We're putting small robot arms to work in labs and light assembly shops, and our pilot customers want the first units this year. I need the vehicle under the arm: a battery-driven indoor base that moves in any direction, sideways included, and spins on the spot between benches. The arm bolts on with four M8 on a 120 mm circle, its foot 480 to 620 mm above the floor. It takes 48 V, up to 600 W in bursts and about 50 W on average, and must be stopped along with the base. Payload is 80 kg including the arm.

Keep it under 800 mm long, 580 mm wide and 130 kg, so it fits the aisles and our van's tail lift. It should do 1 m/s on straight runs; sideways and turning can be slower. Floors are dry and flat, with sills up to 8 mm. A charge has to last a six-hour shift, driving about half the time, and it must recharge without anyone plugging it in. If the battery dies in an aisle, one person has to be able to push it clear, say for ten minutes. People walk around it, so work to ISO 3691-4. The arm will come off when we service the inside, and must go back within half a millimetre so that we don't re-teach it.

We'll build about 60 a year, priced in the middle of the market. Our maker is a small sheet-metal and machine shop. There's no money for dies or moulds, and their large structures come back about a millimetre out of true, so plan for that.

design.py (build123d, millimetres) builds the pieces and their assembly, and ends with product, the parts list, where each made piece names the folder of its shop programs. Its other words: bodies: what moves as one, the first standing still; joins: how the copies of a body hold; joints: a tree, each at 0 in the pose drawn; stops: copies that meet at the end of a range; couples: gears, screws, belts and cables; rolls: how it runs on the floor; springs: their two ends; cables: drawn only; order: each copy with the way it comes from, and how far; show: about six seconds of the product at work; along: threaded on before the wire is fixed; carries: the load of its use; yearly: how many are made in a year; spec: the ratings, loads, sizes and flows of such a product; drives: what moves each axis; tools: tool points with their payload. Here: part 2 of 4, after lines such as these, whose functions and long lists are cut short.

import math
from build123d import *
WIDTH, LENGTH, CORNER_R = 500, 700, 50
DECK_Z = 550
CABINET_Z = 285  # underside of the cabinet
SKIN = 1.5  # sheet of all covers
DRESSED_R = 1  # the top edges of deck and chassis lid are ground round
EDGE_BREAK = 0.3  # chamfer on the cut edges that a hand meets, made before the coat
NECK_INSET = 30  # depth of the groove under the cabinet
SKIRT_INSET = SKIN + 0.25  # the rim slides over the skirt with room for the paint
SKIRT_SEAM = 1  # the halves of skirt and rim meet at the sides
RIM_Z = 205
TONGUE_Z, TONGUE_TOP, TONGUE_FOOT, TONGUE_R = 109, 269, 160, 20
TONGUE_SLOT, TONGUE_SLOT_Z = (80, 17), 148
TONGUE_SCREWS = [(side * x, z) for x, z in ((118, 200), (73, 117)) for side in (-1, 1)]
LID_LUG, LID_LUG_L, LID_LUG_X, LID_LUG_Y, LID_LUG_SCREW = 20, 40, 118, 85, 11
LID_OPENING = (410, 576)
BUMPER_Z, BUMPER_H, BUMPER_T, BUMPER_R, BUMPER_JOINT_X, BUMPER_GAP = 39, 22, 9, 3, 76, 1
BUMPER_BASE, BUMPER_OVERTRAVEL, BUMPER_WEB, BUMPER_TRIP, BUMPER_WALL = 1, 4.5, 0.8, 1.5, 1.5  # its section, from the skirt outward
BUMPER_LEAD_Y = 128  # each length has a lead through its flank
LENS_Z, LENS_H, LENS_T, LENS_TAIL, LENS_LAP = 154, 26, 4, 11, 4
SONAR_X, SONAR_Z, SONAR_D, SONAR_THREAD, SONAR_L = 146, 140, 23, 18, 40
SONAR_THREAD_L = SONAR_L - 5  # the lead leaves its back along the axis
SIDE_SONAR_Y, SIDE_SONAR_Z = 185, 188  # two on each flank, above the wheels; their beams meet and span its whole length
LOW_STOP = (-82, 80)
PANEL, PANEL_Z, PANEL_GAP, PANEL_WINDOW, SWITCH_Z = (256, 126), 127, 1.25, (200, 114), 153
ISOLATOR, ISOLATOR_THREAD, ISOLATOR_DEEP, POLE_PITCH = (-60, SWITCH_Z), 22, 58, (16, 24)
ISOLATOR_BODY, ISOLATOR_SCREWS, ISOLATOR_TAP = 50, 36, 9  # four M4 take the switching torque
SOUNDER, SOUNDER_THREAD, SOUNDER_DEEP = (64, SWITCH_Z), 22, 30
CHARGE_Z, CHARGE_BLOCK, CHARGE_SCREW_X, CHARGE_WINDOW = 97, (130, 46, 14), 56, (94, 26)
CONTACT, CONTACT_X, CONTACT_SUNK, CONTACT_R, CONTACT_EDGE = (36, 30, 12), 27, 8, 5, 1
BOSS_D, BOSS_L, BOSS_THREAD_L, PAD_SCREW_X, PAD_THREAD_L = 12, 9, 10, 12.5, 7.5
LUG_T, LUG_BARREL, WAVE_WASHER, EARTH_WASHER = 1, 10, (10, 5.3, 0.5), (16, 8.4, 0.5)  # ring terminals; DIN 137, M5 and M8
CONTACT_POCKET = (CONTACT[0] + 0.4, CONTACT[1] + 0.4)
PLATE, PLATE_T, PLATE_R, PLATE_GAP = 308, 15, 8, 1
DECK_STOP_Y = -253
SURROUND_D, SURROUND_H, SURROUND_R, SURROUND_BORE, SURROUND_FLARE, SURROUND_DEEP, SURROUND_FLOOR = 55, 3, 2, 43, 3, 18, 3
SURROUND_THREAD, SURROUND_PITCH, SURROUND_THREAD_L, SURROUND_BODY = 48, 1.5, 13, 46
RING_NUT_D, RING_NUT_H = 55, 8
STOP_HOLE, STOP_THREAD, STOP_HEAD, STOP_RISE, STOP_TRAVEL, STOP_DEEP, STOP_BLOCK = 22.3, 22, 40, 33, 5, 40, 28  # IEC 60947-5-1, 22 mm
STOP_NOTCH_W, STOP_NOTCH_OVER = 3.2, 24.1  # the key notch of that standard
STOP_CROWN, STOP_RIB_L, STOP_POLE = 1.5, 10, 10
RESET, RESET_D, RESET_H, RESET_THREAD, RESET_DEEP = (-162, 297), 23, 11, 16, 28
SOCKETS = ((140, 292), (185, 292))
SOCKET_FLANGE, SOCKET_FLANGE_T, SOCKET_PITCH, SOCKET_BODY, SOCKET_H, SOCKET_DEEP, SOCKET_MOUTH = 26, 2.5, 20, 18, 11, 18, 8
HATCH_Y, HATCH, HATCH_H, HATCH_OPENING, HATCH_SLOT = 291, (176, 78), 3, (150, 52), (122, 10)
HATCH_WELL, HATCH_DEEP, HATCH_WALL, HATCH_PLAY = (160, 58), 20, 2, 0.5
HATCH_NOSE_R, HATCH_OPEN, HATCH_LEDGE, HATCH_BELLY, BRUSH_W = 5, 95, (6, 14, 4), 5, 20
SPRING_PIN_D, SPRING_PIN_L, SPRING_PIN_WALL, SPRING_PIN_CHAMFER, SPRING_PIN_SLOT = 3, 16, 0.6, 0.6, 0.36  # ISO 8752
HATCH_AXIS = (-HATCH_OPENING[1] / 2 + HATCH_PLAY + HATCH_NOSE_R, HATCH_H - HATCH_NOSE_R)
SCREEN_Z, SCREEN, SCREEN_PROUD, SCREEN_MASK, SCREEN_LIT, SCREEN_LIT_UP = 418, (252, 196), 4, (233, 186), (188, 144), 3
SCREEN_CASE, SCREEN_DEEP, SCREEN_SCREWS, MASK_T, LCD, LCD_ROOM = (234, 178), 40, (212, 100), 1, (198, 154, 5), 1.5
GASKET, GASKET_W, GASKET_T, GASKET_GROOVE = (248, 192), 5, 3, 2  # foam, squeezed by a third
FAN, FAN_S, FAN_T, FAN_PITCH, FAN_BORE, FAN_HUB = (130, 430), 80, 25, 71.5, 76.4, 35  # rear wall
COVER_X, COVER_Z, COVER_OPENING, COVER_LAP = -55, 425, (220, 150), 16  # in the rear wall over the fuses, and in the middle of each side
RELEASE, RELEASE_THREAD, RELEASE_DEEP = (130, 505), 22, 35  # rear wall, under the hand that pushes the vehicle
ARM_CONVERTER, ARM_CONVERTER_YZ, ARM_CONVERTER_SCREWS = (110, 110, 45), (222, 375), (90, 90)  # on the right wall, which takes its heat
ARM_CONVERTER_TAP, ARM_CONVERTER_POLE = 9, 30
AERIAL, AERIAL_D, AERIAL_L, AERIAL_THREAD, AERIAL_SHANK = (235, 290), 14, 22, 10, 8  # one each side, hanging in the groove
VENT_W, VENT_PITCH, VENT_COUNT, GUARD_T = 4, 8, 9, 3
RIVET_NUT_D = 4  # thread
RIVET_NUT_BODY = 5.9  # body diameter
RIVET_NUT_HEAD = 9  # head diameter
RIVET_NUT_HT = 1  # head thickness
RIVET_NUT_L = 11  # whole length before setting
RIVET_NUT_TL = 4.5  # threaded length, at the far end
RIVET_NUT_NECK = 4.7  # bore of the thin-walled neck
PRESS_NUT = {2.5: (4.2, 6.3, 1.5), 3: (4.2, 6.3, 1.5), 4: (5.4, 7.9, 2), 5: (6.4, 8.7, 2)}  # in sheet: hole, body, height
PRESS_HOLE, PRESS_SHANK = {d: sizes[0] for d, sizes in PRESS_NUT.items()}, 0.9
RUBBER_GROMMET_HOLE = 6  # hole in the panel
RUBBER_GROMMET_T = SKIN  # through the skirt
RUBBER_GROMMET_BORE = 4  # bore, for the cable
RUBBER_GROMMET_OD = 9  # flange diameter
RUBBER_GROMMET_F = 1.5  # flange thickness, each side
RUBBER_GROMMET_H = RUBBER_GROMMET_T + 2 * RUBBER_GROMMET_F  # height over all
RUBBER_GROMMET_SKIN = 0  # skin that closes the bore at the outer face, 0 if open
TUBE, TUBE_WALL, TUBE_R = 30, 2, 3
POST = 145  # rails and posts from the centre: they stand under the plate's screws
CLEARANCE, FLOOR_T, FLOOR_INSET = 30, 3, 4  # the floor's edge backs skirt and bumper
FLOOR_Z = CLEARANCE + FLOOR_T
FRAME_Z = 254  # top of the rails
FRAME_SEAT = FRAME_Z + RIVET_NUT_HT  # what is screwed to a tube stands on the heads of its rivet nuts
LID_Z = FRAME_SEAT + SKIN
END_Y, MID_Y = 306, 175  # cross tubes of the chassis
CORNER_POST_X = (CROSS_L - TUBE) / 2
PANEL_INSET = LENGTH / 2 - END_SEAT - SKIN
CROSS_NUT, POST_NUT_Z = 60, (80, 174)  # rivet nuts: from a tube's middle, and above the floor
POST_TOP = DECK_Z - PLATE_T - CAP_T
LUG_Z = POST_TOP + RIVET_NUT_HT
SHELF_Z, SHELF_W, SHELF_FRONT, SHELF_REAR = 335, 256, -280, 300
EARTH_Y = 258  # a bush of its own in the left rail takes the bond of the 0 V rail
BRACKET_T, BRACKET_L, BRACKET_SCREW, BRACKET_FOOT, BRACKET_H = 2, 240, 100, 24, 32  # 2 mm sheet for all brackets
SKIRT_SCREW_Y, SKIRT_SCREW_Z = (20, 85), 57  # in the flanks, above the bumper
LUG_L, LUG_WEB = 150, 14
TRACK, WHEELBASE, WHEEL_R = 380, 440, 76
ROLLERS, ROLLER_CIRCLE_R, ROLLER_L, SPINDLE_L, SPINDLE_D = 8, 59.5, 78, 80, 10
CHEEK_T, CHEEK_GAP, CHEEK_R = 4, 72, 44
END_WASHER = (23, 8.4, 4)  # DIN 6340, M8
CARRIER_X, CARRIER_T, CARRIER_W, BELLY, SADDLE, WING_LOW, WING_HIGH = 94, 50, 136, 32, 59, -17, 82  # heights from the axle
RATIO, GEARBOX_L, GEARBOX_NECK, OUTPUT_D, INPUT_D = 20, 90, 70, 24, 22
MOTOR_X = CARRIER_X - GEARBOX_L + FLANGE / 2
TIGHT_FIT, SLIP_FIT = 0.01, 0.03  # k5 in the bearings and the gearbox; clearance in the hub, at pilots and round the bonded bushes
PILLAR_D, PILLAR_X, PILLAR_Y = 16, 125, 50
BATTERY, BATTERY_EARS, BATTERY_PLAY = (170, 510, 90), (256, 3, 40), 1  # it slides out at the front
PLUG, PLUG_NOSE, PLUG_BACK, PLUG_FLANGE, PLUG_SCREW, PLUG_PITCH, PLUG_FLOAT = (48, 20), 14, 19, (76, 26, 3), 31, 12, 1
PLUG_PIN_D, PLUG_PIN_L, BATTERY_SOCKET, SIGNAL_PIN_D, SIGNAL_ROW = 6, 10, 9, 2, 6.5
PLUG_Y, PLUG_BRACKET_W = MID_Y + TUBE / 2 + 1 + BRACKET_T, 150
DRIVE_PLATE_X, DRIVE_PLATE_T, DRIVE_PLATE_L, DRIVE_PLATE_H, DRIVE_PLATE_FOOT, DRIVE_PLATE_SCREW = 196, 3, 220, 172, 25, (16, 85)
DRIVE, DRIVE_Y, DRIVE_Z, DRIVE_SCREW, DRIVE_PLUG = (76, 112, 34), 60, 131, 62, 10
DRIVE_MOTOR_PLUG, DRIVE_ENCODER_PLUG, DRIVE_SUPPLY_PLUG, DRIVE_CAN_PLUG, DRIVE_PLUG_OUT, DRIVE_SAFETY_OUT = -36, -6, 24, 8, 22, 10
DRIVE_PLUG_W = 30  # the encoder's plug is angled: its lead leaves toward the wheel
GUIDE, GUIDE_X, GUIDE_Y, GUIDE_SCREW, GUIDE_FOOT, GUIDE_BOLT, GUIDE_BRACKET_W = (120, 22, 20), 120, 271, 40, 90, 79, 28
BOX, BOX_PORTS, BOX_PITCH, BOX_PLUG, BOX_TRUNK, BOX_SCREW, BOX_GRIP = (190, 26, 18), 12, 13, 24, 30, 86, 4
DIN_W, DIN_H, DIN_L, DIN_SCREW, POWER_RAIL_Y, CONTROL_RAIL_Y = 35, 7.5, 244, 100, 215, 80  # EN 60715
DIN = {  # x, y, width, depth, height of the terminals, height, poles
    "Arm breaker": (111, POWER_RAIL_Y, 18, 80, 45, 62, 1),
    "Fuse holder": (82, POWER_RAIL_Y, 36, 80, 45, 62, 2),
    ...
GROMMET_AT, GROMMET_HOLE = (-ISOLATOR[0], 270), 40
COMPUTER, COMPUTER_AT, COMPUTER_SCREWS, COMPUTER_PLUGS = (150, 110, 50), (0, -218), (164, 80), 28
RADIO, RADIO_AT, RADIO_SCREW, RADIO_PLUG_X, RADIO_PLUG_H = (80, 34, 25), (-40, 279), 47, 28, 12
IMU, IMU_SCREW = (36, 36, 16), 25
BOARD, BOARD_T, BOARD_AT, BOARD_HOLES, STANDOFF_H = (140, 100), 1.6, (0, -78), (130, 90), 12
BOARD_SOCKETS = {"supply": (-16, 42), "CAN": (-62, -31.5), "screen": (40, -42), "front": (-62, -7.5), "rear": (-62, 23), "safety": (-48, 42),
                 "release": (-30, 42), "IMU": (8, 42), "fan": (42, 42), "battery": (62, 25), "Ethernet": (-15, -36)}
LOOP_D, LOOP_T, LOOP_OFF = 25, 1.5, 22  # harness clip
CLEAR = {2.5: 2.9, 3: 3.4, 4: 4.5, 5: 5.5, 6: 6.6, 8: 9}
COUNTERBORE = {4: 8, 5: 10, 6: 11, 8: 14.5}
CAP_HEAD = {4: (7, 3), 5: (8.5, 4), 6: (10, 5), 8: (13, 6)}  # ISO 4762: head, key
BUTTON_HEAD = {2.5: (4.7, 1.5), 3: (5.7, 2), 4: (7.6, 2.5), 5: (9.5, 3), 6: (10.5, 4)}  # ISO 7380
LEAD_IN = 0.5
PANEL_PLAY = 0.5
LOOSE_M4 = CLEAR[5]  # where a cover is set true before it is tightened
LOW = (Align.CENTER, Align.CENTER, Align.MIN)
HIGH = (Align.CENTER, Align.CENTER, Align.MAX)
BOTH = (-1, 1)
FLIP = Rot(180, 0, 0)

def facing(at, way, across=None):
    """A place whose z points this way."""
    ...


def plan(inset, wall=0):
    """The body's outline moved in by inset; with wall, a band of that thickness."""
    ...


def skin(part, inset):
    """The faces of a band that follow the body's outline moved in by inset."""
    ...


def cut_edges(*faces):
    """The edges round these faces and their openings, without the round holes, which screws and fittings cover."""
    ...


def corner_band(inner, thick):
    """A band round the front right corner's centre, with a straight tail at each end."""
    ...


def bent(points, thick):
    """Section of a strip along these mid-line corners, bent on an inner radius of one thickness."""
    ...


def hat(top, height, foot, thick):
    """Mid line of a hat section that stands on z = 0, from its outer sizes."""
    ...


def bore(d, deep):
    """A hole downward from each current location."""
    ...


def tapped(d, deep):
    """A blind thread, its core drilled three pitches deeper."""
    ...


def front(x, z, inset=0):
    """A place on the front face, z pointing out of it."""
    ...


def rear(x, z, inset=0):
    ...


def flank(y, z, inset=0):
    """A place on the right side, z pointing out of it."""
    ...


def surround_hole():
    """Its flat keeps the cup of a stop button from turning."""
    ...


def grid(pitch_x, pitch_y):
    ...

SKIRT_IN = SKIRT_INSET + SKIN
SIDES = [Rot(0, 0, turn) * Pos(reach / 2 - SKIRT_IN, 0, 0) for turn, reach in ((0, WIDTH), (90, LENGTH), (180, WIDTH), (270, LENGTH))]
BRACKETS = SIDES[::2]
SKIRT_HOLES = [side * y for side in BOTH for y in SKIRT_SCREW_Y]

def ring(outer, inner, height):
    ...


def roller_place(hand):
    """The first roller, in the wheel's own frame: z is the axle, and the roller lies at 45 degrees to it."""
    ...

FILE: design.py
def make_battery():
    """Origin: in the middle of its front face."""
    with BuildPart() as battery:
        Box(*BATTERY, align=(Align.CENTER, Align.MIN, Align.CENTER))
        fillet(battery.edges().filter_by(Axis.Y), 5)
        chamfer(battery.edges().group_by(Axis.Y)[-1], 3)  # leads it onto the tray
        Box(*BATTERY_EARS, align=(Align.CENTER, Align.MIN, Align.CENTER))
        with Locations(*[facing((side * CORNER_POST_X, 0, 0), (0, -1, 0)) for side in BOTH]):
            bore(LOOSE_M4, BATTERY_EARS[1])
        with Locations(facing((0, 0, 0), (0, -1, 0), (1, 0, 0))):
            Box(110, 30, 35, align=HIGH, mode=Mode.SUBTRACT)  # grip
            with Locations((0, 0, -10)):
                Box(110, 35, 25, align=(Align.CENTER, Align.MIN, Align.MAX), mode=Mode.SUBTRACT)
        with Locations(facing((0, BATTERY[1], 0), (0, 1, 0), (1, 0, 0))):
            Box(*(size + 2 * PLUG_FLOAT for size in PLUG), BATTERY_SOCKET, align=HIGH, mode=Mode.SUBTRACT)
            with GridLocations(PLUG_PITCH, 0, 4, 1):
                bore(PLUG_PIN_D, BATTERY_SOCKET + PLUG_PIN_L)  # two main and two charge poles
            with Locations((0, -SIGNAL_ROW)), GridLocations(PLUG_PITCH, 0, 3, 1):
                bore(SIGNAL_PIN_D, BATTERY_SOCKET + PLUG_PIN_L)  # CAN of the management board
    return battery.part


def make_battery_plug():
    """Origin: in the bracket's rear face. Its insert floats, and finds the battery's socket."""
    with BuildPart() as plug:
        Box(*PLUG, PLUG_NOSE, align=HIGH)
        chamfer(plug.edges().group_by(Axis.Z)[0], 2)
        with GridLocations(PLUG_PITCH, 0, 4, 1):
            Cylinder(PLUG_PIN_D / 2, PLUG_NOSE + PLUG_PIN_L, align=HIGH)
        with Locations((0, SIGNAL_ROW)), GridLocations(PLUG_PITCH, 0, 3, 1):
            Cylinder(SIGNAL_PIN_D / 2, PLUG_NOSE + PLUG_PIN_L, align=HIGH)
        Box(*PLUG, PLUG_BACK, align=LOW)
        Box(*PLUG_FLANGE, align=LOW)
        with GridLocations(2 * PLUG_SCREW, 0, 2, 1):
            Hole(CLEAR[4] / 2)
    return plug.part


PLUG_AT = facing((0, PLUG_Y, POST_NUT_Z[1]), (0, 1, 0), (-1, 0, 0))


def make_plug_bracket():
    """An angle that hangs from the rear cross tube, as it stands in the chassis."""
    t = BRACKET_T
    with BuildPart() as bracket:
        section = [(MID_Y - TUBE / 2, FRAME_SEAT + t / 2), (PLUG_Y - t / 2, FRAME_SEAT + t / 2), (PLUG_Y - t / 2, POST_NUT_Z[1] - PLUG[1])]
        extrude(Plane.YZ * bent(section, t), amount=PLUG_BRACKET_W / 2, both=True)
        with Locations(*[(side * CROSS_NUT, MID_Y, FRAME_SEAT + t) for side in BOTH]):
            bore(LOOSE_M4, t)
        with Locations(PLUG_AT):
            Box(*(size + 2 * PANEL_PLAY for size in PLUG), t, align=HIGH, mode=Mode.SUBTRACT)
            with GridLocations(2 * PLUG_SCREW, 0, 2, 1):
                bore(PRESS_HOLE[4], t)
    return bracket.part


def make_drive_plate():
    t = DRIVE_PLATE_T
    with BuildPart() as plate:
        extrude(Plane.XZ * bent([(DRIVE_PLATE_FOOT, t / 2), (t / 2, t / 2), (t / 2, DRIVE_PLATE_H)], t), amount=DRIVE_PLATE_L / 2, both=True)
        with Locations(*[(DRIVE_PLATE_SCREW[0], side * DRIVE_PLATE_SCREW[1], t) for side in BOTH]):
            bore(CLEAR[5], t)
        with Locations(*[facing((t, y, DRIVE_Z - FLOOR_Z + z), (1, 0, 0)) for y, z in grid(2 * DRIVE_Y, 2 * DRIVE_SCREW)]):
            bore(PRESS_HOLE[4], t)
    return plate.part


def make_servo_drive():
    with BuildPart() as drive:
        Box(*DRIVE, align=LOW)
        chamfer(drive.edges().filter_by(Axis.Y).group_by(Axis.Z)[-1], 3)
        Box(DRIVE[0], 2 * DRIVE_SCREW + 12, 3, align=LOW)  # base plate, which passes the heat on
        with Locations(*[(0, y, DRIVE[2]) for y in (DRIVE_MOTOR_PLUG, DRIVE_ENCODER_PLUG)]):
            Box(DRIVE_PLUG_W, 14, DRIVE_PLUG, align=LOW)
        with Locations(*[(side * x, DRIVE[1] / 2 + DRIVE_PLUG / 2, DRIVE_PLUG_OUT) for side in BOTH for x in (DRIVE_SUPPLY_PLUG, DRIVE_CAN_PLUG)]):
            Box(12, DRIVE_PLUG, 12)  # supply and CAN, each in and out
        with Locations((DRIVE_SUPPLY_PLUG, DRIVE[1] / 2 + DRIVE_PLUG / 2, DRIVE_SAFETY_OUT)):
            Box(20, DRIVE_PLUG, 8)  # safe torque off in, encoder signals out
        with Locations(*[(0, side * DRIVE_SCREW, 3) for side in BOTH]):
            bore(CLEAR[4], 3)
        with Locations((0, DRIVE[1] / 2 + DRIVE_PLUG / 2 + 1, DRIVE[2])):
            bore(9, DRIVE[2] - 3)  # way for the driver
    return drive.part


GUIDE_TOP = CLEARANCE + GUIDE[2] + BRACKET_T - FLOOR_Z


def make_sensor_bracket():
    t = BRACKET_T
    with BuildPart() as bracket:
        extrude(Plane.XZ * bent(hat(GUIDE[0] + 20, GUIDE_TOP, GUIDE_FOOT, t), t), amount=GUIDE_BRACKET_W / 2, both=True)
        with BuildSketch(), GridLocations(2 * GUIDE_BOLT, 0, 2, 1):
            SlotOverall(12, CLEAR[5], rotation=90)
        extrude(amount=t, mode=Mode.SUBTRACT)
        with Locations((0, 0, GUIDE_TOP)):
            bore(14, t)  # for the sensor's plug
            with GridLocations(2 * GUIDE_SCREW, 0, 2, 1):
                bore(CLEAR[4], t)
    return bracket.part


def make_guide_sensor():
    with BuildPart() as sensor:
        Box(*GUIDE, align=HIGH)
        chamfer(sensor.edges().filter_by(Axis.X), 1.5)
        Cylinder(6, 12, align=LOW)
        with GridLocations(2 * GUIDE_SCREW, 0, 2, 1):
            bore(4, 9)  # M4
    return sensor.part


def make_distribution_box():
    with BuildPart() as box:
        Box(*BOX, align=LOW)
        fillet(box.edges().filter_by(Axis.Z), 3)
        with Locations((0, 0, BOX[2])), GridLocations(BOX_PITCH, 0, BOX_PORTS, 1):
            Cylinder(5, BOX_PLUG, align=LOW)  # M8 plugs
        with Locations(*[facing((side * BOX[0] / 2, 0, BOX[2] / 2), (side, 0, 0)) for side in BOTH]):
            Cylinder(7.5, BOX_TRUNK, align=LOW)  # M12 plugs of the trunks, to the board and to the safety relay
        with Locations(*[(side * BOX_SCREW, 0, BOX[2]) for side in BOTH]):
            bore(CLEAR[4], BOX[2])
            bore(COUNTERBORE[4] + 1, BOX[2] - BOX_GRIP)
    return box.part


# ================================================================ Chassis covers
SKIRT_SCREWS = [place * facing((SKIN, y, SKIRT_SCREW_Z), (1, 0, 0)) for place in BRACKETS for y in SKIRT_HOLES]
LID_LUGS = [Pos(0, 0, FRAME_SEAT) * place * Pos(0, side * at) for place, at in zip(SIDES, (LID_LUG_Y, LID_LUG_X) * 2) for side in BOTH]
RIM_SCREWS = [place * facing((SKIRT_IN, 0, -LID_LUG_SCREW), (1, 0, 0)) for place in LID_LUGS[:-2]]  # at the sides and the rear


def on_flanks(y, z):
    """Places on the left and the right flank of the front skirt, so far ahead of the middle."""
    return [Rot(0, 0, 90 - 90 * side) * flank(-side * y, z, SKIRT_INSET) for side in BOTH]


SKIRT_SONARS = [*(front(side * SONAR_X, SONAR_Z, SKIRT_INSET) for side in BOTH), *on_flanks(SIDE_SONAR_Y, SIDE_SONAR_Z)]
BUMPER_LEADS = on_flanks(BUMPER_LEAD_Y, BUMPER_Z)


def half_band(inset, low, turn):
    """The front half of a band round the chassis, with the holes for the rim's screws that it has when turned so."""
    with BuildPart() as half:
        extrude(Plane.XY.offset(low) * plan(inset, SKIN), amount=FRAME_Z - low)
        split(bisect_by=Plane.XZ.offset(SKIRT_SEAM / 2))
        with Locations(*[Rot(0, 0, turn) * place for place in RIM_SCREWS]):
            bore(LOOSE_M4, SKIRT_IN)
    return half.part


def skirt(turn, broken):
    """One half of the skirt, as it stands at the front. It is carried by its edges when it is off."""
    with BuildPart() as half:
        add(half_band(SKIRT_INSET, CLEARANCE, turn))
        if broken:
            chamfer(cut_edges(*skin(half.part, SKIRT_INSET), *skin(half.part, SKIRT_IN)), EDGE_BREAK)
        for side in BOTH:  # windows of the corner lights
            with Locations((side * WIDTH / 2, -LENGTH / 2, LENS_Z + LENS_H / 2)):
                Box(*[2 * (CORNER_R + LENS_TAIL - LENS_LAP)] * 2, LENS_H - 2 * LENS_LAP, mode=Mode.SUBTRACT)
        with Locations(*SKIRT_SCREWS):
            bore(LOOSE_M4, SKIN)
        with Locations(*SKIRT_SONARS):
            bore(SONAR_THREAD + PANEL_PLAY, SKIN)
        with Locations(*BUMPER_LEADS):
            bore(RUBBER_GROMMET_HOLE, SKIN)
    return half.part


def make_front_skirt(broken=True):
    with BuildPart() as half:
        add(skirt(0, broken))
        with BuildSketch(Plane(front(0, 0, SKIRT_INSET))):
            with Locations(LOW_STOP):
                add(surround_hole())
            with Locations(*TONGUE_SCREWS):
                Circle(PRESS_HOLE[3] / 2)
        extrude(amount=-SKIN, mode=Mode.SUBTRACT)
    return half.part


def make_rear_skirt(broken=True):
    with BuildPart() as half:
        add(skirt(180, broken))
        with BuildSketch(Plane(front(0, PANEL_Z, SKIRT_INSET))):
            RectangleRounded(*PANEL_WINDOW, 8)
        extrude(amount=-SKIN, mode=Mode.SUBTRACT)
        if broken:
            chamfer(half.edges(Select.LAST).group_by(Axis.Y)[0] + half.edges(Select.LAST).group_by(Axis.Y)[-1], EDGE_BREAK)
    return half.part


def make_front_rim(broken=True):
    with BuildPart() as rim:
        add(half_band(0, RIM_Z, 0))
        with BuildSketch(Plane(front(0, 0))) as tongue:
            Polygon((-TONGUE_FOOT / 2, TONGUE_Z), (TONGUE_FOOT / 2, TONGUE_Z), (TONGUE_TOP / 2, RIM_Z), (-TONGUE_TOP / 2, RIM_Z), align=None)
            fillet(tongue.vertices().group_by(Axis.Y)[0], TONGUE_R)
            with Locations((0, TONGUE_SLOT_Z)):
                SlotOverall(*TONGUE_SLOT, mode=Mode.SUBTRACT)
        extrude(amount=-SKIN)
        with Locations(*[front(*at) for at in TONGUE_SCREWS]):
            bore(CLEAR[3], SKIN)
        if broken:
            chamfer(cut_edges(*skin(rim.part, 0)), EDGE_BREAK)
    return rim.part


def make_rear_rim(broken=True):
    with BuildPart() as rim:
        add(half_band(0, RIM_Z, 180))
        if broken:
            chamfer(cut_edges(*skin(rim.part, 0)), EDGE_BREAK)
    return rim.part


def make_lid_lug():
    """Origin: in the lid's underside, at the skirt. The two at the front only back the skirt."""
    t = BRACKET_T
    with BuildPart() as lug:
        extrude(Plane.XZ * bent([(-LID_LUG, -t / 2), (-t / 2, -t / 2), (-t / 2, -LID_LUG)], t), amount=LID_LUG_L / 2, both=True)
        with Locations(facing((0, 0, -LID_LUG_SCREW), (1, 0, 0))):
            bore(PRESS_HOLE[4], t)
    return lug.part


def make_service_panel():
    """A pan on the rear corner posts, its flanges reaching out to the skirt; origin in its face, on the floor."""
    t, rim = SKIN, PANEL_INSET - SKIRT_IN - PANEL_GAP
    with BuildPart() as panel:
        for plane, across, along in ((Plane.XZ.offset(-PANEL_Z), *PANEL), (Plane.YZ.shift_origin((0, PANEL_Z, 0)), *PANEL[::-1])):
            half = (across - t) / 2
            extrude(plane * bent([(-half, rim), (-half, -t / 2), (half, -t / 2), (half, rim)], t), amount=along / 2 - 3 * t, both=True)
        with BuildSketch():
            with Locations(ISOLATOR):
                Circle((ISOLATOR_THREAD + PANEL_PLAY) / 2)
                with GridLocations(ISOLATOR_SCREWS, ISOLATOR_SCREWS, 2, 2):
                    Circle(CLEAR[4] / 2)
            with Locations(SOUNDER):
                Circle((SOUNDER_THREAD + PANEL_PLAY) / 2)
            with Locations((0, CHARGE_Z)):
                RectangleRounded(*CHARGE_WINDOW, 4)  # clear of all that is live
                with GridLocations(2 * CHARGE_SCREW_X, 0, 2, 1):
                    Circle(CLEAR[4] / 2)
            with Locations(*[(side * CORNER_POST_X, z) for side in BOTH for z in POST_NUT_Z]):
                Circle(LOOSE_M4 / 2)
        extrude(amount=-t, mode=Mode.SUBTRACT)
    return panel.part


def make_chassis_lid(broken=True):
    with BuildPart() as lid:
        extrude(plan(0), amount=-SKIN)
        fillet(lid.edges().group_by(Axis.Z)[-1], DRESSED_R)
        if broken:
            chamfer(lid.edges().group_by(Axis.Z)[0], EDGE_BREAK)
        with BuildSketch():
            RectangleRounded(*LID_OPENING, 15)
        extrude(amount=-SKIN, mode=Mode.SUBTRACT)
        with Locations(*grid(2 * POST, 2 * END_Y)):
            bore(LOOSE_M4, SKIN)
    return lid.part


def bumper_length(side):
    """One length of the safety edge, from the seam in this flank of the front skirt to the joint. Its contact strip closes at the front of a
    hollow, which the edge then sinks into while the vehicle stops. The plugs in its ends are left off"""
    x, y = side * (WIDTH / 2 - SKIRT_INSET), SKIRT_INSET - LENGTH / 2
    outward = (Align.MIN, Align.CENTER)
    with BuildPart() as bumper:
        with BuildLine() as path:
            FilletPolyline((x, -SKIRT_SEAM / 2), (x, y), (BUMPER_JOINT_X + side * BUMPER_GAP / 2, y), radius=CORNER_R - SKIRT_INSET)
        with BuildSketch(Plane((x, -SKIRT_SEAM / 2, 0), (side, 0, 0), (0, -side, 0))) as section:
            Rectangle(BUMPER_T, BUMPER_H, align=outward)
            fillet(section.vertices().group_by(Axis.X)[-1], BUMPER_R)
            with Locations((BUMPER_BASE, 0)):
                RectangleRounded(BUMPER_OVERTRAVEL, BUMPER_H - 2 * BUMPER_WALL, 1, align=outward, mode=Mode.SUBTRACT)
            with Locations((BUMPER_BASE + BUMPER_OVERTRAVEL + BUMPER_WEB, 0)):
                Rectangle(BUMPER_TRIP, BUMPER_H - 2 * BUMPER_R, align=outward, mode=Mode.SUBTRACT)  # switching chamber
        sweep(path=path.wire())
        with Locations(Pos(0, 0, -BUMPER_Z) * BUMPER_LEADS[side > 0]):
            Cylinder(RUBBER_GROMMET_OD / 2 + 0.5, RUBBER_GROMMET_F, align=LOW, mode=Mode.SUBTRACT)  # outlet of its lead
    return bumper.part


def make_bumper():
    return bumper_length(-1)


def make_short_bumper():
    return bumper_length(1)


def make_light_lens():
    with BuildPart() as lens:
        extrude(corner_band(CORNER_R - SKIRT_INSET, LENS_T), amount=LENS_H)
    return lens.part


LED_R = CORNER_R - SKIRT_IN - 2


def make_led_module():
    with BuildPart() as module:
        extrude(corner_band(LED_R, 2), amount=LENS_H)
        with Locations((0, 0, LENS_H / 2)), PolarLocations(LED_R + 2, 6, -82.5, 90):
            Box(2, 5, 5)  # lamps
        with Locations((LED_R - 3, LENS_TAIL / 2, LENS_H / 2), (-LENS_TAIL / 2, 3 - LED_R, LENS_H / 2)):
            Box(6, 6, 10)  # plugs
    return module.part


def make_sonar():
    with BuildPart() as sonar:
        Cylinder(SONAR_D / 2, 2.5, align=LOW)
        chamfer(sonar.edges().group_by(Axis.Z)[-1], 1.2)
        Cylinder(SONAR_THREAD / 2, SONAR_THREAD_L, align=HIGH)  # M18 x 1
        Cylinder(SONAR_THREAD / 2 - 1, SONAR_L, align=HIGH)  # end cap, in which the lead is potted
        with Locations((0, 0, 2.5)):
            bore(16, 1)
            Cylinder(7, 1, align=HIGH)  # membrane
    return sonar.part


def make_panel_nut(thread, flats, height):
    with BuildPart() as nut:
        with BuildSketch():
            RegularPolygon(flats / 2, 6, major_radius=False)
            Circle(thread / 2, mode=Mode.SUBTRACT)
        extrude(amount=height)
    return nut.part


def make_charging_block():
    with BuildPart() as block:
        Box(*CHARGE_BLOCK, align=LOW)
        fillet(block.edges().filter_by(Axis.Z), 6)
        with BuildSketch(Plane.XY.offset(CHARGE_BLOCK[2])), GridLocations(2 * CONTACT_X, 0, 2, 1):
            RectangleRounded(*CONTACT_POCKET, CONTACT_R)
        extrude(amount=-CONTACT_SUNK, mode=Mode.SUBTRACT)
        with Locations((0, 0, CHARGE_BLOCK[2])):
            with GridLocations(2 * CONTACT_X, 0, 2, 1):
                bore(BOSS_D + PANEL_PLAY, CHARGE_BLOCK[2])
                with GridLocations(2 * PAD_SCREW_X, 0, 2, 1):
                    bore(CLEAR[4], CHARGE_BLOCK[2])
            with GridLocations(2 * CHARGE_SCREW_X, 0, 2, 1):
                bore(4, CHARGE_BLOCK[2])  # M4
    return block.part


def make_charging_contact():
    """Origin: in its back. Its boss reaches through the block, so that the lead's lug is clamped on copper and on nothing else."""
    with BuildPart() as contact:
        Box(*CONTACT, align=LOW)
        fillet(contact.edges().filter_by(Axis.Z), CONTACT_R)
        chamfer(contact.edges().group_by(Axis.Z)[-1], CONTACT_EDGE)
        Cylinder(BOSS_D / 2, BOSS_L, align=HIGH)
        with Locations(Pos(0, 0, -BOSS_L) * FLIP):
            tapped(5, BOSS_THREAD_L)
        with Locations(FLIP), GridLocations(2 * PAD_SCREW_X, 0, 2, 1):
            tapped(4, PAD_THREAD_L)
    return contact.part


def make_isolator():
    with BuildPart() as switch:
        with Locations((0, 0, -SKIN)):
            Box(ISOLATOR_BODY, ISOLATOR_BODY, ISOLATOR_DEEP - SKIN - 4, align=HIGH)
            fillet(switch.edges().filter_by(Axis.Z), 5)
            Cylinder(ISOLATOR_THREAD / 2, SKIN + 8, align=LOW)
            with GridLocations(ISOLATOR_SCREWS, ISOLATOR_SCREWS, 2, 2):
                bore(4, ISOLATOR_TAP)  # M4, in brass inserts
        with Locations(*[(x, y, -ISOLATOR_DEEP) for x, y in grid(*POLE_PITCH)]):
            Cylinder(6, 4, align=LOW)  # terminals
        with Locations((0, 0, 8)):
            bore(8, 8)
    return switch.part


def make_isolator_knob():
    with BuildPart() as knob:
        with BuildSketch(Plane.XY.offset(8)):
            SlotOverall(44, 10, rotation=90)
            Circle(11)
        extrude(amount=10)
        Cylinder(4, 8, align=LOW)
    return knob.part


def make_release_switch():
    """A flush button that springs back; its stroke is left out"""
    with BuildPart() as switch:
        Cylinder(29 / 2, 3, align=LOW)
        chamfer(switch.edges().group_by(Axis.Z)[-1], 1)
        with Locations((0, 0, 3)):
            bore(20, 0.5)
        Cylinder(RELEASE_THREAD / 2, RELEASE_DEEP, align=HIGH)
    return switch.part


def make_sounder():
    with BuildPart() as sounder:
        Cylinder(15, 8, align=LOW)
        fillet(sounder.edges().group_by(Axis.Z)[-1], 2)
        Cylinder(SOUNDER_THREAD / 2, SOUNDER_DEEP, align=HIGH)
        with Locations((0, 0, 8)), PolarLocations(7, 6):
            bore(3, 4)
    return sounder.part


# ================================================================ Stop buttons
def make_stop_surround():
    """A cup that sinks the button into the panel; origin in the panel's face."""
    with BuildPart() as cup:
        Cylinder(SURROUND_D / 2, SURROUND_H, align=LOW)
        fillet(cup.edges().group_by(Axis.Z)[-1], SURROUND_R)
        Cylinder(SURROUND_THREAD / 2, SURROUND_THREAD_L, align=HIGH)  # M48 x 1.5
        Cylinder(SURROUND_BODY / 2, SURROUND_DEEP + SURROUND_FLOOR, align=HIGH)
        with Locations((SURROUND_BODY / 2, 0)):
            Box(SURROUND_D, SURROUND_D, SURROUND_THREAD_L, align=(Align.MIN, Align.CENTER, Align.MAX), mode=Mode.SUBTRACT)  # flat
        with Locations((0, 0, SURROUND_H)):
            bore(SURROUND_BORE, SURROUND_H + SURROUND_DEEP)
            Cone(SURROUND_BORE / 2, SURROUND_BORE / 2 + SURROUND_FLARE, SURROUND_FLARE, align=HIGH, mode=Mode.SUBTRACT)  # room for the finger tips
        with Locations((0, 0, -SURROUND_DEEP)):
            bore(STOP_HOLE, SURROUND_FLOOR)
            Box(STOP_NOTCH_OVER - STOP_HOLE / 2, STOP_NOTCH_W, SURROUND_FLOOR, align=(Align.MIN, Align.CENTER, Align.MAX), mode=Mode.SUBTRACT)
    return cup.part


def make_surround_nut():
    with BuildPart() as nut:
        Cylinder(RING_NUT_D / 2, RING_NUT_H, align=LOW)  # knurled
        chamfer(nut.edges().filter_by(GeomType.CIRCLE), LEAD_IN)
        Hole(SURROUND_THREAD / 2)  # M48 x 1.5
    return nut.part


def make_stop_body():
    with BuildPart() as body:
        Cylinder(29.5 / 2, 10, align=LOW)
        Cylinder(STOP_THREAD / 2, 13, align=HIGH)
        Box(STOP_THREAD / 2 + 1.6, 3, 2, align=(Align.MIN, Align.CENTER, Align.MAX))  # key
        with Locations((0, 0, 10)):
            bore(18.2, STOP_TRAVEL + 4)  # the head's stem slides here
    return body.part


def make_stop_head():
    with BuildPart() as head:
        with Locations((0, 0, STOP_RISE)):
            Cylinder(STOP_HEAD / 2 - 0.5, 16, align=HIGH)
            fillet(head.edges().group_by(Axis.Z)[-1], STOP_CROWN)
            Cylinder(9, STOP_RISE - 6, align=HIGH)
        with Locations((0, 0, STOP_RISE - STOP_CROWN)), PolarLocations(STOP_HEAD / 2 - 0.8, 30):
            Cylinder(0.8, STOP_RIB_L, align=HIGH)  # ribs, for twisting it free
    return head.part


def make_stop_nut():
    with BuildPart() as nut:
        Cylinder(29 / 2, 6, align=HIGH)
        with PolarLocations(29 / 2, 12):
            bore(3, 6)
        bore(STOP_THREAD, 6)
    return nut.part


def make_stop_contacts():
    with BuildPart() as contacts:
        with Locations((0, 0, -13)):
            Cylinder(29 / 2, 6, align=HIGH)
            with GridLocations(0, STOP_POLE, 1, 2):
                Box(STOP_BLOCK, STOP_POLE - 0.3, STOP_DEEP - 13, align=HIGH)  # they lie flat over the frame's bottom tube
        with Locations(Pos(0, 0, -STOP_DEEP) * FLIP), Locations(*grid(STOP_BLOCK - 10, STOP_POLE)):
            bore(6.5, 1)  # terminals
    return contacts.part

# ================================================================ Cabinet
VENTS = [(k - (VENT_COUNT - 1) / 2) * VENT_PITCH for k in range(VENT_COUNT)]
COVERS = [rear(COVER_X, COVER_Z), *(Rot(0, 0, turn) * flank(0, COVER_Z) for turn in (0, 180))]
COVER_SCREWS = grid(*(size + COVER_LAP for size in COVER_OPENING))
AERIALS = [Pos(side * AERIAL[0], AERIAL[1], CABINET_Z) * FLIP for side in BOTH]


def make_cabinet_wall(broken=True):
    with BuildPart() as wall:
        extrude(Plane.XY.offset(CABINET_Z + SKIN) * plan(0, SKIN), amount=DECK_Z - CABINET_Z - 2 * SKIN)
        with Locations(front(0, SCREEN_Z)):
            Box(SCREEN_CASE[0] + 1, SCREEN_CASE[1] + 1, SKIN, align=HIGH, mode=Mode.SUBTRACT)
        with BuildSketch(Plane(rear(*FAN))):  # grille of the fan
            for y in VENTS:
                with Locations((0, y)):
                    SlotOverall(round(2 * math.sqrt((FAN_BORE / 2 - 1) ** 2 - y * y)), VENT_W)
            with Locations(*grid(FAN_PITCH, FAN_PITCH)):
                Circle(CLEAR[4] / 2)
        extrude(amount=-SKIN, mode=Mode.SUBTRACT)
        with BuildSketch(*map(Plane, COVERS)):
            RectangleRounded(*COVER_OPENING, 8)
            with Locations(*COVER_SCREWS):
                Circle(PRESS_HOLE[4] / 2)
        extrude(amount=-SKIN, mode=Mode.SUBTRACT)
        if broken:  # grille and service openings; the top and the bottom edge are weld seams
            openings = [wire for face in skin(wall.part, 0) if face.center().Y > -LENGTH / 4 for wire in face.inner_wires()]
            chamfer(cut_edges(*openings), EDGE_BREAK)
        with Locations(rear(*RELEASE)):
            bore(RELEASE_THREAD + PANEL_PLAY, SKIN)
        with Locations(flank(*ARM_CONVERTER_YZ)), Locations(*grid(*ARM_CONVERTER_SCREWS)):
            bore(CLEAR[4], SKIN)
    return wall.part


def make_service_cover(broken=True):
    with BuildPart() as cover:
        with BuildSketch():
            RectangleRounded(*(size + 2 * COVER_LAP for size in COVER_OPENING), 8)
            with Locations(*COVER_SCREWS):
                Circle(LOOSE_M4 / 2, mode=Mode.SUBTRACT)
        extrude(amount=SKIN)
        if broken:
            chamfer(cut_edges(cover.faces().sort_by(Axis.Z)[-1]), EDGE_BREAK)
    return cover.part


def make_deck(broken=True):
    with BuildPart() as deck:
        extrude(plan(0), amount=-SKIN)
        fillet(deck.edges().group_by(Axis.Z)[-1], DRESSED_R)
        with BuildSketch():
            RectangleRounded(PLATE + 2 * PLATE_GAP, PLATE + 2 * PLATE_GAP, PLATE_R + PLATE_GAP)
            with Locations((0, HATCH_Y)):
                Rectangle(*(size + 2 * HATCH_PLAY for size in HATCH_WELL))
            with Locations((0, DECK_STOP_Y)):
                add(surround_hole())
            with Locations(RESET):
                Circle((RESET_THREAD + PANEL_PLAY) / 2)
            with Locations(*SOCKETS):
                Circle((SOCKET_BODY + PANEL_PLAY) / 2)
        extrude(amount=-SKIN, mode=Mode.SUBTRACT)
        if broken:  # round the plate; flanges cover the other openings
            chamfer(deck.faces().sort_by(Axis.Z)[-1].inner_wires().sort_by(SortBy.LENGTH)[-1].edges(), EDGE_BREAK)
        with Locations(*SOCKETS), Locations(*grid(SOCKET_PITCH, SOCKET_PITCH)):
            bore(PRESS_HOLE[2.5], SKIN)
    return deck.part


def make_cabinet_sill(broken=True):
    with BuildPart() as sill:
        extrude(plan(0, NECK_INSET + SKIN), amount=SKIN)
        if broken:  # the other edges are weld seams
            chamfer(sill.faces().sort_by(Axis.Z)[0].outer_wire().edges(), EDGE_BREAK)
        with Locations(*[(side * AERIAL[0], AERIAL[1]) for side in BOTH]):
            Hole((AERIAL_THREAD + PANEL_PLAY) / 2)
    return sill.part


def make_aerial():
    """It stands outside the steel, and the cabinet's overhang guards it."""
    with BuildPart() as aerial:
        Cone(AERIAL_D / 2, AERIAL_D / 2 - 2, AERIAL_L, align=LOW)
        fillet(aerial.edges().group_by(Axis.Z)[-1], 3)
        Cylinder(AERIAL_THREAD / 2, AERIAL_SHANK, align=HIGH)
    return aerial.part


def make_neck():
    with BuildPart() as neck:
        extrude(plan(NECK_INSET, SKIN), amount=CABINET_Z - LID_Z)
    return neck.part


def make_deck_lug():
    """Origin: on the top tube's centre line; it reaches out and up to the deck's underside."""
    t, top = BRACKET_T, DECK_Z - SKIN - LUG_Z
    with BuildPart() as lug:
        extrude(Plane.XZ * bent([(-10, t / 2), (LUG_WEB, t / 2), (LUG_WEB, top - t / 2), (LUG_WEB + 20, top - t / 2)], t), amount=LUG_L / 2, both=True)
        with Locations(*[(0, side * CROSS_NUT, t) for side in BOTH]):
            bore(LOOSE_M4, t)
    return lug.part


def make_hatch_frame():
    """Origin: in the deck's face. The well locates it, and its flange is bonded to the deck, which seals it."""
    half = HATCH_WELL[1] / 2
    with BuildPart() as frame:
        Box(*HATCH, HATCH_H, align=LOW)
        fillet(frame.edges().filter_by(Axis.Z), 3)
        fillet(frame.edges().group_by(Axis.Z)[-1], 1.5)
        Box(*HATCH_WELL, HATCH_DEEP, align=HIGH)
        Box(HATCH_OPENING[0], HATCH_WELL[1] - 2 * HATCH_WALL, HATCH_DEEP, align=HIGH, mode=Mode.SUBTRACT)
        Box(*HATCH_OPENING, HATCH_H, align=LOW, mode=Mode.SUBTRACT)
        with Locations(*[(side * (HATCH_OPENING[0] - HATCH_LEDGE[0]) / 2, half - HATCH_WALL - HATCH_LEDGE[1] / 2) for side in BOTH]):
            Box(*HATCH_LEDGE, align=HIGH)  # ledges under the lid
        with Locations(facing((0, *HATCH_AXIS), (1, 0, 0))):
            Hole(SPRING_PIN_D / 2 + 0.3)
    return frame.part


def make_hatch_lid():
    width, length = (size - 2 * HATCH_PLAY for size in HATCH_OPENING)
    with BuildPart() as lid:
        with Locations((0, HATCH_AXIS[0])):
            Box(width, length - HATCH_NOSE_R, HATCH_H, align=(Align.CENTER, Align.MIN, Align.MIN))
            Box(width - 2 * HATCH_LEDGE[0], length - HATCH_NOSE_R - BRUSH_W - HATCH_PLAY, HATCH_BELLY, align=(Align.CENTER, Align.MIN, Align.MAX))  # bears a hand
        with Locations(facing((0, *HATCH_AXIS), (1, 0, 0))):
            Cylinder(HATCH_NOSE_R, width)  # knuckle
        with Locations((0, length / 2)):
            Box(HATCH_SLOT[0], HATCH_SLOT[1], HATCH_H, align=(Align.CENTER, Align.MAX, Align.MIN), mode=Mode.SUBTRACT)
        with Locations(*[facing((side * width / 2, *HATCH_AXIS), (side, 0, 0)) for side in BOTH]):
            bore(SPRING_PIN_D - 0.04, SPRING_PIN_L - (HATCH_WELL[0] - width) / 2 + 0.5)  # grips the spring pin
    return lid.part


def make_hatch_brush():
    """The bristles close the slot round the arm's cables."""
    edge = HATCH_OPENING[1] / 2 - HATCH_PLAY
    with BuildPart() as brush:
        with Locations((0, edge)):
            Box(HATCH_SLOT[0] - 0.4, BRUSH_W, 2, align=(Align.CENTER, Align.MAX, Align.MAX))
            Box(HATCH_SLOT[0] - 0.4, HATCH_SLOT[1] - 0.2, HATCH_H - 1, align=(Align.CENTER, Align.MAX, Align.MIN))
    return brush.part


def make_spring_pin_pin():
    with BuildPart() as pin:
        with Locations((0, 0, -SPRING_PIN_L / 2)):
            Cylinder(SPRING_PIN_D / 2, SPRING_PIN_L)
            chamfer(pin.edges().filter_by(GeomType.CIRCLE), SPRING_PIN_CHAMFER, 0.5 * SPRING_PIN_WALL)
            Cylinder(SPRING_PIN_D / 2 - SPRING_PIN_WALL, SPRING_PIN_L, mode=Mode.SUBTRACT)
        with Locations((0, -SPRING_PIN_D / 2, -SPRING_PIN_L / 2)):
            Box(SPRING_PIN_SLOT, SPRING_PIN_D, SPRING_PIN_L, mode=Mode.SUBTRACT)
    return pin.part


def gasket_outline():
    with BuildSketch() as outline:
        RectangleRounded(*GASKET, 6)
        RectangleRounded(*(size - 2 * GASKET_W for size in GASKET), 1, mode=Mode.SUBTRACT)
    return outline.sketch


def make_screen_gasket():
    """Drawn at its free thickness, from the floor of its groove."""
    with BuildPart() as gasket:
        extrude(Plane.XY.offset(GASKET_GROOVE) * gasket_outline(), amount=-GASKET_T)
    return gasket.part


def make_screen_case():
    with BuildPart() as case:
        Box(*SCREEN, SCREEN_PROUD, align=LOW)
        fillet(case.edges().filter_by(Axis.Z), 7)
        chamfer(case.edges().group_by(Axis.Z)[-1], 0.8)
        with BuildSketch(Plane.XY.offset(SCREEN_PROUD)):
            RectangleRounded(*SCREEN_MASK, 7)
        extrude(amount=-MASK_T, mode=Mode.SUBTRACT)
        extrude(gasket_outline(), amount=GASKET_GROOVE, mode=Mode.SUBTRACT)
        Box(*SCREEN_CASE, SCREEN_DEEP, align=HIGH)
        with Locations((0, SCREEN_LIT_UP, SCREEN_PROUD)):
            Box(LCD[0] + 2 * LCD_ROOM, LCD[1] + 2 * LCD_ROOM, MASK_T + LCD[2], align=HIGH, mode=Mode.SUBTRACT)
        with Locations(Pos(0, 0, -SCREEN_DEEP) * FLIP):
            Box(32, 14, 8, align=LOW)  # plug for supply and serial link
            with Locations(*grid(*SCREEN_SCREWS)):
                bore(4, 9)  # M4
    return case.part


def make_screen_mask():
    with BuildPart() as mask:
        with BuildSketch(Plane.XY.offset(SCREEN_PROUD)):
            RectangleRounded(*SCREEN_MASK, 7)
            with Locations((0, SCREEN_LIT_UP)):
                Rectangle(*SCREEN_LIT, mode=Mode.SUBTRACT)
        extrude(amount=-MASK_T)
    return mask.part


def make_screen_display():
    with BuildPart() as display, Locations((0, SCREEN_LIT_UP, SCREEN_PROUD - MASK_T)):
        Box(*LCD, align=HIGH)
    return display.part


def make_screen_clamp():
    """Origin: on the screen's back, between its two screws; the long leg bears on the inside of the wall and draws the gasket tight."""
    t, leg = BRACKET_T, (SCREEN_CASE[0] - SCREEN_SCREWS[0]) / 2 + 4
    with BuildPart() as clamp:
        extrude(Plane.XZ * bent([(-9, -t / 2), (leg, -t / 2), (leg, SCREEN_DEEP - SKIN)], t), amount=SCREEN_SCREWS[1] / 2 + 15, both=True)
        with GridLocations(0, SCREEN_SCREWS[1], 1, 2):
            bore(CLEAR[4], t)
    return clamp.part


def make_reset_button():
    with BuildPart() as button:
        Cylinder(RESET_D / 2, RESET_H, align=LOW)
        fillet(button.edges().group_by(Axis.Z)[-1], 3)
        Cylinder(RESET_THREAD / 2, RESET_DEEP, align=HIGH)
        with Locations((0, 0, RESET_H)):
            Cone(4, 7.5, 0.8, align=HIGH, mode=Mode.SUBTRACT)  # dished for the finger
    return button.part


def make_socket():
    with BuildPart() as socket:
        Box(SOCKET_FLANGE, SOCKET_FLANGE, SOCKET_FLANGE_T, align=LOW)
        fillet(socket.edges().filter_by(Axis.Z), 2.5)
        Cylinder(SOCKET_BODY / 2 + 1, SOCKET_H, align=LOW)
        Cylinder(SOCKET_BODY / 2, SOCKET_DEEP, align=HIGH)
        with Locations((0, 0, SOCKET_H)):
            bore(SOCKET_BODY - 2, SOCKET_MOUTH)
        with Locations(*[(x, y, SOCKET_FLANGE_T) for x, y in grid(SOCKET_PITCH, SOCKET_PITCH)]):
            bore(CLEAR[2.5], SOCKET_FLANGE_T)
    return socket.part


def make_flat_cap():
    with BuildPart() as cap:
        with BuildSketch():
            Circle(10)
            RectangleRounded(18.5, 18.5, 2.5, rotation=45)  # four pull tabs
        extrude(amount=2)
        Cylinder(SOCKET_BODY / 2 - 1, 5, align=HIGH)
    return cap.part


def make_bridging_plug():
    """It closes the stop lines and the stowed signal of an arm that isn't there."""
    with BuildPart() as plug:
        with Locations((0, 0, -2)):
            Cylinder(11.5, 11, align=LOW)
            fillet(plug.edges().group_by(Axis.Z)[-1], 1.5)
            with Locations((0, -11.5)):
                Cylinder(3, 3, align=LOW)  # eye for its tether
        bore(SOCKET_BODY + 2, 2)
        Cylinder(SOCKET_BODY / 2 - 1, SOCKET_MOUTH, align=HIGH)  # insert with the linked contacts
        chamfer(plug.edges().group_by(Axis.Z)[0], LEAD_IN)
    return plug.part


def make_fan_frame():
    with BuildPart() as frame:
        with BuildSketch(Plane.XY, Plane.XY.offset(FAN_T - 4)):
            RectangleRounded(FAN_S, FAN_S, 3.5)
        extrude(amount=4)
        Cylinder(FAN_S / 2 - 0.2, FAN_T, align=LOW)
        Hole(FAN_BORE / 2)
        Cylinder(FAN_HUB / 2, 3, align=LOW)
        with PolarLocations(0, 2, 0, 180):
            Box(FAN_BORE + 1, 4, 3, align=LOW)  # struts
        with Locations(*grid(FAN_PITCH, FAN_PITCH)):
            Cylinder(4, FAN_T, align=LOW)  # ribs that take the screws' pull
            Hole(4.3 / 2)
    return frame.part


def make_fan_guard():
    with BuildPart() as guard:
        with BuildSketch():
            RectangleRounded(FAN_S, FAN_S, 3.5)
            for radius in range(int(FAN_BORE / 2), 6, -7):
                Circle(radius, mode=Mode.SUBTRACT)
                Circle(radius - 5)
            with PolarLocations(0, 2, 45, 180):
                Rectangle(FAN_S, 3)
            with Locations(*grid(FAN_PITCH, FAN_PITCH)):
                Circle(CLEAR[4] / 2, mode=Mode.SUBTRACT)
        extrude(amount=GUARD_T)
    return guard.part


def make_fan_rotor():
    with BuildPart() as rotor:
        with Locations((0, 0, 3)):
            Cylinder(FAN_HUB / 2, FAN_T - 4, align=LOW)
        with Locations((0, 0, FAN_T / 2 + 1)), PolarLocations(FAN_HUB / 2 + 7.5, 7):
            Box(22, 18, 1.2, rotation=(50, 0, 0))
    return rotor.part


def make_arm_converter():
    """Origin: in its base, which lies on the wall; its terminals are on top, toward -y."""
    with BuildPart() as case:
        Box(*ARM_CONVERTER, align=LOW)
        chamfer(case.edges().group_by(Axis.Z)[-1], 2)
        with Locations(*[facing((side * ARM_CONVERTER_POLE, -ARM_CONVERTER[1] / 2, ARM_CONVERTER[2] / 2), (0, -1, 0)) for side in BOTH]):
            bore(8.5, 1)  # terminals, in and out
        with Locations(FLIP), Locations(*grid(*ARM_CONVERTER_SCREWS)):
            bore(4, ARM_CONVERTER_TAP)  # M4
    return case.part


# ================================================================ Equipment on the shelf
def make_din_rail(length=DIN_L, screws=DIN_SCREW):
    with BuildPart() as rail:
        Box(length, DIN_W - 8, DIN_H, align=LOW)
        with Locations((0, 0, DIN_H)):
            Box(length, DIN_W, 1, align=HIGH)
            Box(length, DIN_W - 10, DIN_H - 1, align=HIGH, mode=Mode.SUBTRACT)
        with GridLocations(2 * screws, 0, 2, 1):
            Hole(CLEAR[4] / 2)
    return rail.part


def make_din_unit(name):
    """A case that clips on the rail, with a row of terminals on each shoulder; origin on the rail's top."""
    _, _, width, depth, shoulder, height, poles = DIN[name]
    with BuildPart() as unit:
        with Locations((0, 0, -4)):
            Box(width, depth, shoulder + 4, align=LOW)
        Box(width, depth - 34, height, align=LOW)
        chamfer(unit.edges().filter_by(Axis.X).group_by(Axis.Z)[-1], 2)
        Box(width, DIN_W, 1, align=HIGH, mode=Mode.SUBTRACT)
        Box(width, DIN_W - 1.4, 4, align=HIGH, mode=Mode.SUBTRACT)
        with Locations((0, 0, shoulder)), GridLocations(width / poles, depth - 16, poles, 2):
            bore(8.5, 1)
    return unit.part


def flanged_case(size, screws):
    """A case on a 2 mm base plate that reaches past its screws."""
    with BuildPart() as case:
        Box(*size, align=LOW)
        fillet(case.edges().filter_by(Axis.Z), 3)
        Box(2 * max(x for x, _ in screws) + 12, size[1] - 6, 2, align=LOW)
        with Locations(*screws):
            Hole(CLEAR[4] / 2)
    return case.part


def make_computer():
    with BuildPart() as computer:
        add(flanged_case(COMPUTER, grid(*COMPUTER_SCREWS)))
        with Locations((0, 0, COMPUTER[2])), GridLocations(10, 0, 14, 1):
            Box(6, COMPUTER[1], 12, align=HIGH, mode=Mode.SUBTRACT)  # fins
        with Locations((0, COMPUTER[1] / 2, 20)), GridLocations(COMPUTER_PLUGS, 0, 4, 1):
            Box(15, 12, 13)  # plugs
    return computer.part


def make_radio():
    with BuildPart() as radio:
        add(flanged_case(RADIO, [(side * RADIO_SCREW, 0) for side in BOTH]))
        with Locations((0, 0, RADIO[2])), GridLocations(2 * RADIO_PLUG_X, 0, 2, 1):
            Cylinder(4, RADIO_PLUG_H, align=LOW)  # plugs of the aerials' leads
    return radio.part


def make_inertial_sensor():
    return flanged_case(IMU, [(side * IMU_SCREW, 0) for side in BOTH])


def make_controller_board():
    with BuildPart() as board:
        Box(*BOARD, BOARD_T, align=LOW)
        with Locations(*grid(*BOARD_HOLES)):
            Hole(3.2 / 2)
        with Locations(BOARD_SOCKETS["Ethernet"]), Locations((-5.7, -3), (5.7, -3)):
            Hole(3.2 / 2)  # pegs of the RJ45 jack
    return board.part


def make_standoff():
    return ring(PRESS_HOLE[3], 3, STANDOFF_H)


def ring_terminal(d, barrel):
    """For a screw of this size; its barrel is bent up."""
    with BuildPart() as lug:
        Cylinder(d, LUG_T, align=LOW)
        Box(0.9 * barrel, 2 * d, LUG_T, align=(Align.CENTER, Align.MAX, Align.MIN))
        with Locations((0, -2 * d)):
            Cylinder(barrel / 2, LUG_BARREL, align=LOW)
        Hole((d + 0.3) / 2)
    return lug.part


def make_earth_lug():
    return ring_terminal(8, 7)


def make_charge_lug():
    return ring_terminal(5, 4.4)


def make_grommet():
    with BuildPart() as grommet:
        with Locations((0, 0, 1.1), (0, 0, -BRACKET_T - 1.1)):
            Cylinder(GROMMET_HOLE / 2 + 4, 2.2)
        Cylinder(GROMMET_HOLE / 2, BRACKET_T, align=HIGH)
        Hole(GROMMET_HOLE / 2 - 4)
    return grommet.part


def make_rubber_grommet_grommet():
    with BuildPart() as grommet:
        with Locations((0, 0, RUBBER_GROMMET_F / 2), (0, 0, -RUBBER_GROMMET_T - RUBBER_GROMMET_F / 2)):
            Cylinder(RUBBER_GROMMET_OD / 2, RUBBER_GROMMET_F)
        fillet(grommet.edges(), 0.4 * RUBBER_GROMMET_F)
        with Locations((0, 0, -RUBBER_GROMMET_T / 2)):
            Cylinder(RUBBER_GROMMET_HOLE / 2, RUBBER_GROMMET_T)  # the groove that the panel sits in
        with Locations((0, 0, RUBBER_GROMMET_F - RUBBER_GROMMET_SKIN)):
            Cylinder(RUBBER_GROMMET_BORE / 2, RUBBER_GROMMET_H - RUBBER_GROMMET_SKIN, align=(Align.CENTER, Align.CENTER, Align.MAX), mode=Mode.SUBTRACT)
        rims = grommet.edges().filter_by(GeomType.CIRCLE).filter_by(lambda e: abs(e.radius - RUBBER_GROMMET_BORE / 2) < 0.01).sort_by(Axis.Z)
        fillet(rims[:1] if RUBBER_GROMMET_SKIN else rims, 0.2 * RUBBER_GROMMET_F)
    return grommet.part


def make_harness_clip():
    """A nylon loop along y beside its screw."""
    with BuildPart() as clip:
        with BuildSketch(Plane.XZ):
            with Locations((-7, 0)):
                Rectangle(LOOP_OFF + 7, 2 * LOOP_T, align=Align.MIN)
            with Locations((LOOP_OFF, LOOP_D / 2 + LOOP_T + 0.5)):
                Circle(LOOP_D / 2 + LOOP_T)
                Circle(LOOP_D / 2, mode=Mode.SUBTRACT)
        extrude(amount=6, both=True)
        Hole(CLEAR[4] / 2)
    return clip.part


# ================================================================ Screws and nuts
def screw(d, length, head, height, key, shape):
    with BuildPart() as part:
        Cylinder(d / 2, length, align=HIGH)
        if shape == "cap":
            Cylinder(head / 2, height, align=LOW)
        else:
            Cylinder(head / 2, height / 4, align=LOW)
            with Locations((0, 0, height / 4)):
                Cone(head / 2, 0.3 * head, 0.75 * height, align=LOW)
        with BuildSketch(Plane.XY.offset(height)):
            RegularPolygon(key / 2, 6, major_radius=False)
        extrude(amount=-0.55 * height, mode=Mode.SUBTRACT)
    return part.part


def make_cap_screw(d, length):
    return screw(d, length, CAP_HEAD[d][0], d, CAP_HEAD[d][1], "cap")


def make_button_screw(d, length):
    return screw(d, length, BUTTON_HEAD[d][0], 0.55 * d, BUTTON_HEAD[d][1], "button")


def make_press_nut(d):
    hole, body, height = PRESS_NUT[d]
    with BuildPart() as nut:
        Cylinder(body / 2, height, align=LOW)
        Cylinder(hole / 2, PRESS_SHANK, align=HIGH)
        Hole(d / 2)
    return nut.part


def make_lock_nut():
    """ISO 10511, M4"""
    with BuildPart() as nut:
        add(make_panel_nut(4, 7, 3.2))
        Cylinder(6.6 / 2, 5, align=LOW)  # collar with the nylon ring
        Hole(4 / 2)
    return nut.part


def make_rivet_nut_nut():
    with BuildPart() as nut:
        Cylinder(RIVET_NUT_HEAD / 2, RIVET_NUT_HT, align=(Align.CENTER, Align.CENTER, Align.MIN))
        Cylinder(RIVET_NUT_BODY / 2, RIVET_NUT_L - RIVET_NUT_HT, align=(Align.CENTER, Align.CENTER, Align.MAX))
        chamfer(nut.faces().sort_by(Axis.Z)[0].edges(), 0.4)
        with Locations((0, 0, (RIVET_NUT_HT - RIVET_NUT_L) / 2 - 0.3)):
            with PolarLocations(RIVET_NUT_BODY / 2, 24):  # straight knurl
                Box(0.3, 0.06 * RIVET_NUT_BODY, RIVET_NUT_L - RIVET_NUT_HT - 0.6, mode=Mode.SUBTRACT)
        Cylinder(RIVET_NUT_D / 2, 3 * RIVET_NUT_L, mode=Mode.SUBTRACT)
        with Locations((0, 0, RIVET_NUT_HT - RIVET_NUT_L + RIVET_NUT_TL)):  # the neck that folds
            Cylinder(RIVET_NUT_NECK / 2, RIVET_NUT_L, align=(Align.CENTER, Align.CENTER, Align.MIN), mode=Mode.SUBTRACT)
    return nut.part


def make_end_washer():
    return ring(*END_WASHER)


def make_wave_washer():
    return ring(*WAVE_WASHER)


def make_earth_washer():
    return ring(*EARTH_WASHER)


def make_dowel(d, length):
    with BuildPart() as dowel:
        Cylinder((d + TIGHT_FIT) / 2, length, align=LOW)  # m6
        chamfer(dowel.edges().filter_by(GeomType.CIRCLE), LEAD_IN)
    return dowel.part


# ================================================================ Places
CORNERS = {"front left": (-1, -1), "front right": (1, -1), "rear right": (1, 1), "rear left": (-1, 1)}
MODULES = [Pos(0, sy * WHEELBASE / 2) * Rot(0, 0, 90 - 90 * sx) for sx, sy in CORNERS.values()]
HANDS = [-sx * sy for sx, sy in CORNERS.values()]  # diagonal wheels alike; the top rollers point to the centre
ENDS = [Pos(), Rot(0, 0, 180)]


def on_axle(x):
    return Pos(x, 0, WHEEL_R) * Rot(0, 90, 0)


def in_modules(*places):
    return [module * place for module in MODULES for place in places]


def each(firsts, seconds):
    return [a * b for a in firsts for b in seconds]


def at_pillars(z):
    return [Pos(PILLAR_X, side * PILLAR_Y, z) for side in BOTH]


GEARBOXES = [module * on_axle(CARRIER_X) * Rot(0, 0, 90 - 90 * hand) for module, hand in zip(MODULES, HANDS)]
MOTORS = [facing((sx * MOTOR_X, sy * (WHEELBASE / 2 - GEARBOX_NECK), WHEEL_R), (0, sy, 0), (sx, 0, 0)) for sx, sy in CORNERS.values()]
WHEELS = in_modules(on_axle(TRACK / 2))
CHEEKS = [Pos(0, 0, CHEEK_GAP / 2), FLIP * Pos(0, 0, CHEEK_GAP / 2)]
ROLLER_PLACES = [wheel * Rot(0, 0, 360 / ROLLERS * k) * roller_place(hand) for wheel, hand in zip(WHEELS, HANDS) for k in range(ROLLERS)]
DRIVES = [facing((sx * DRIVE_PLATE_X, sy * DRIVE_Y, DRIVE_Z), (-sx, 0, 0), (0, -sx, 0)) for sx, sy in CORNERS.values()]
LIGHTS = [Pos(sx * (WIDTH / 2 - CORNER_R), sy * (LENGTH / 2 - CORNER_R), LENS_Z) * Rot(0, 0, 90 * k - 90) for k, (sx, sy) in enumerate(CORNERS.values())]
SONARS = each(ENDS, SKIRT_SONARS)
SURROUNDS = [front(*LOW_STOP, SKIRT_INSET), Pos(0, DECK_STOP_Y, DECK_Z)]
STOPS = each(SURROUNDS, [Pos(0, 0, -SURROUND_DEEP)])
BEHIND = Pos(0, 0, -SKIN) * FLIP  # on the inner face of a cover
CHARGER = rear(0, CHARGE_Z, PANEL_INSET)
CONTACTS = [CHARGER * Pos(side * CONTACT_X, 0, CHARGE_BLOCK[2] - CONTACT_SUNK) for side in BOTH]
BOSSES = each(CONTACTS, [Pos(0, 0, -BOSS_L) * FLIP])
HATCH_AT = Pos(0, HATCH_Y, DECK_Z)
EARTH_AT = Pos(-POST, EARTH_Y, FRAME_Z) * Rot(0, 0, -90)
SCREEN_AT = front(0, SCREEN_Z)
FAN_AT = rear(*FAN) * BEHIND
ARM_CONVERTER_AT = flank(*ARM_CONVERTER_YZ) * BEHIND
QUARTERS = [Rot(0, 0, 90 * k) for k in range(4)]
BRACE_Z = (SHELF_Z - TUBE / 2, POST_TOP - TUBE / 2)
BOX_Y = POST + TUBE / 2 + RIVET_NUT_HT
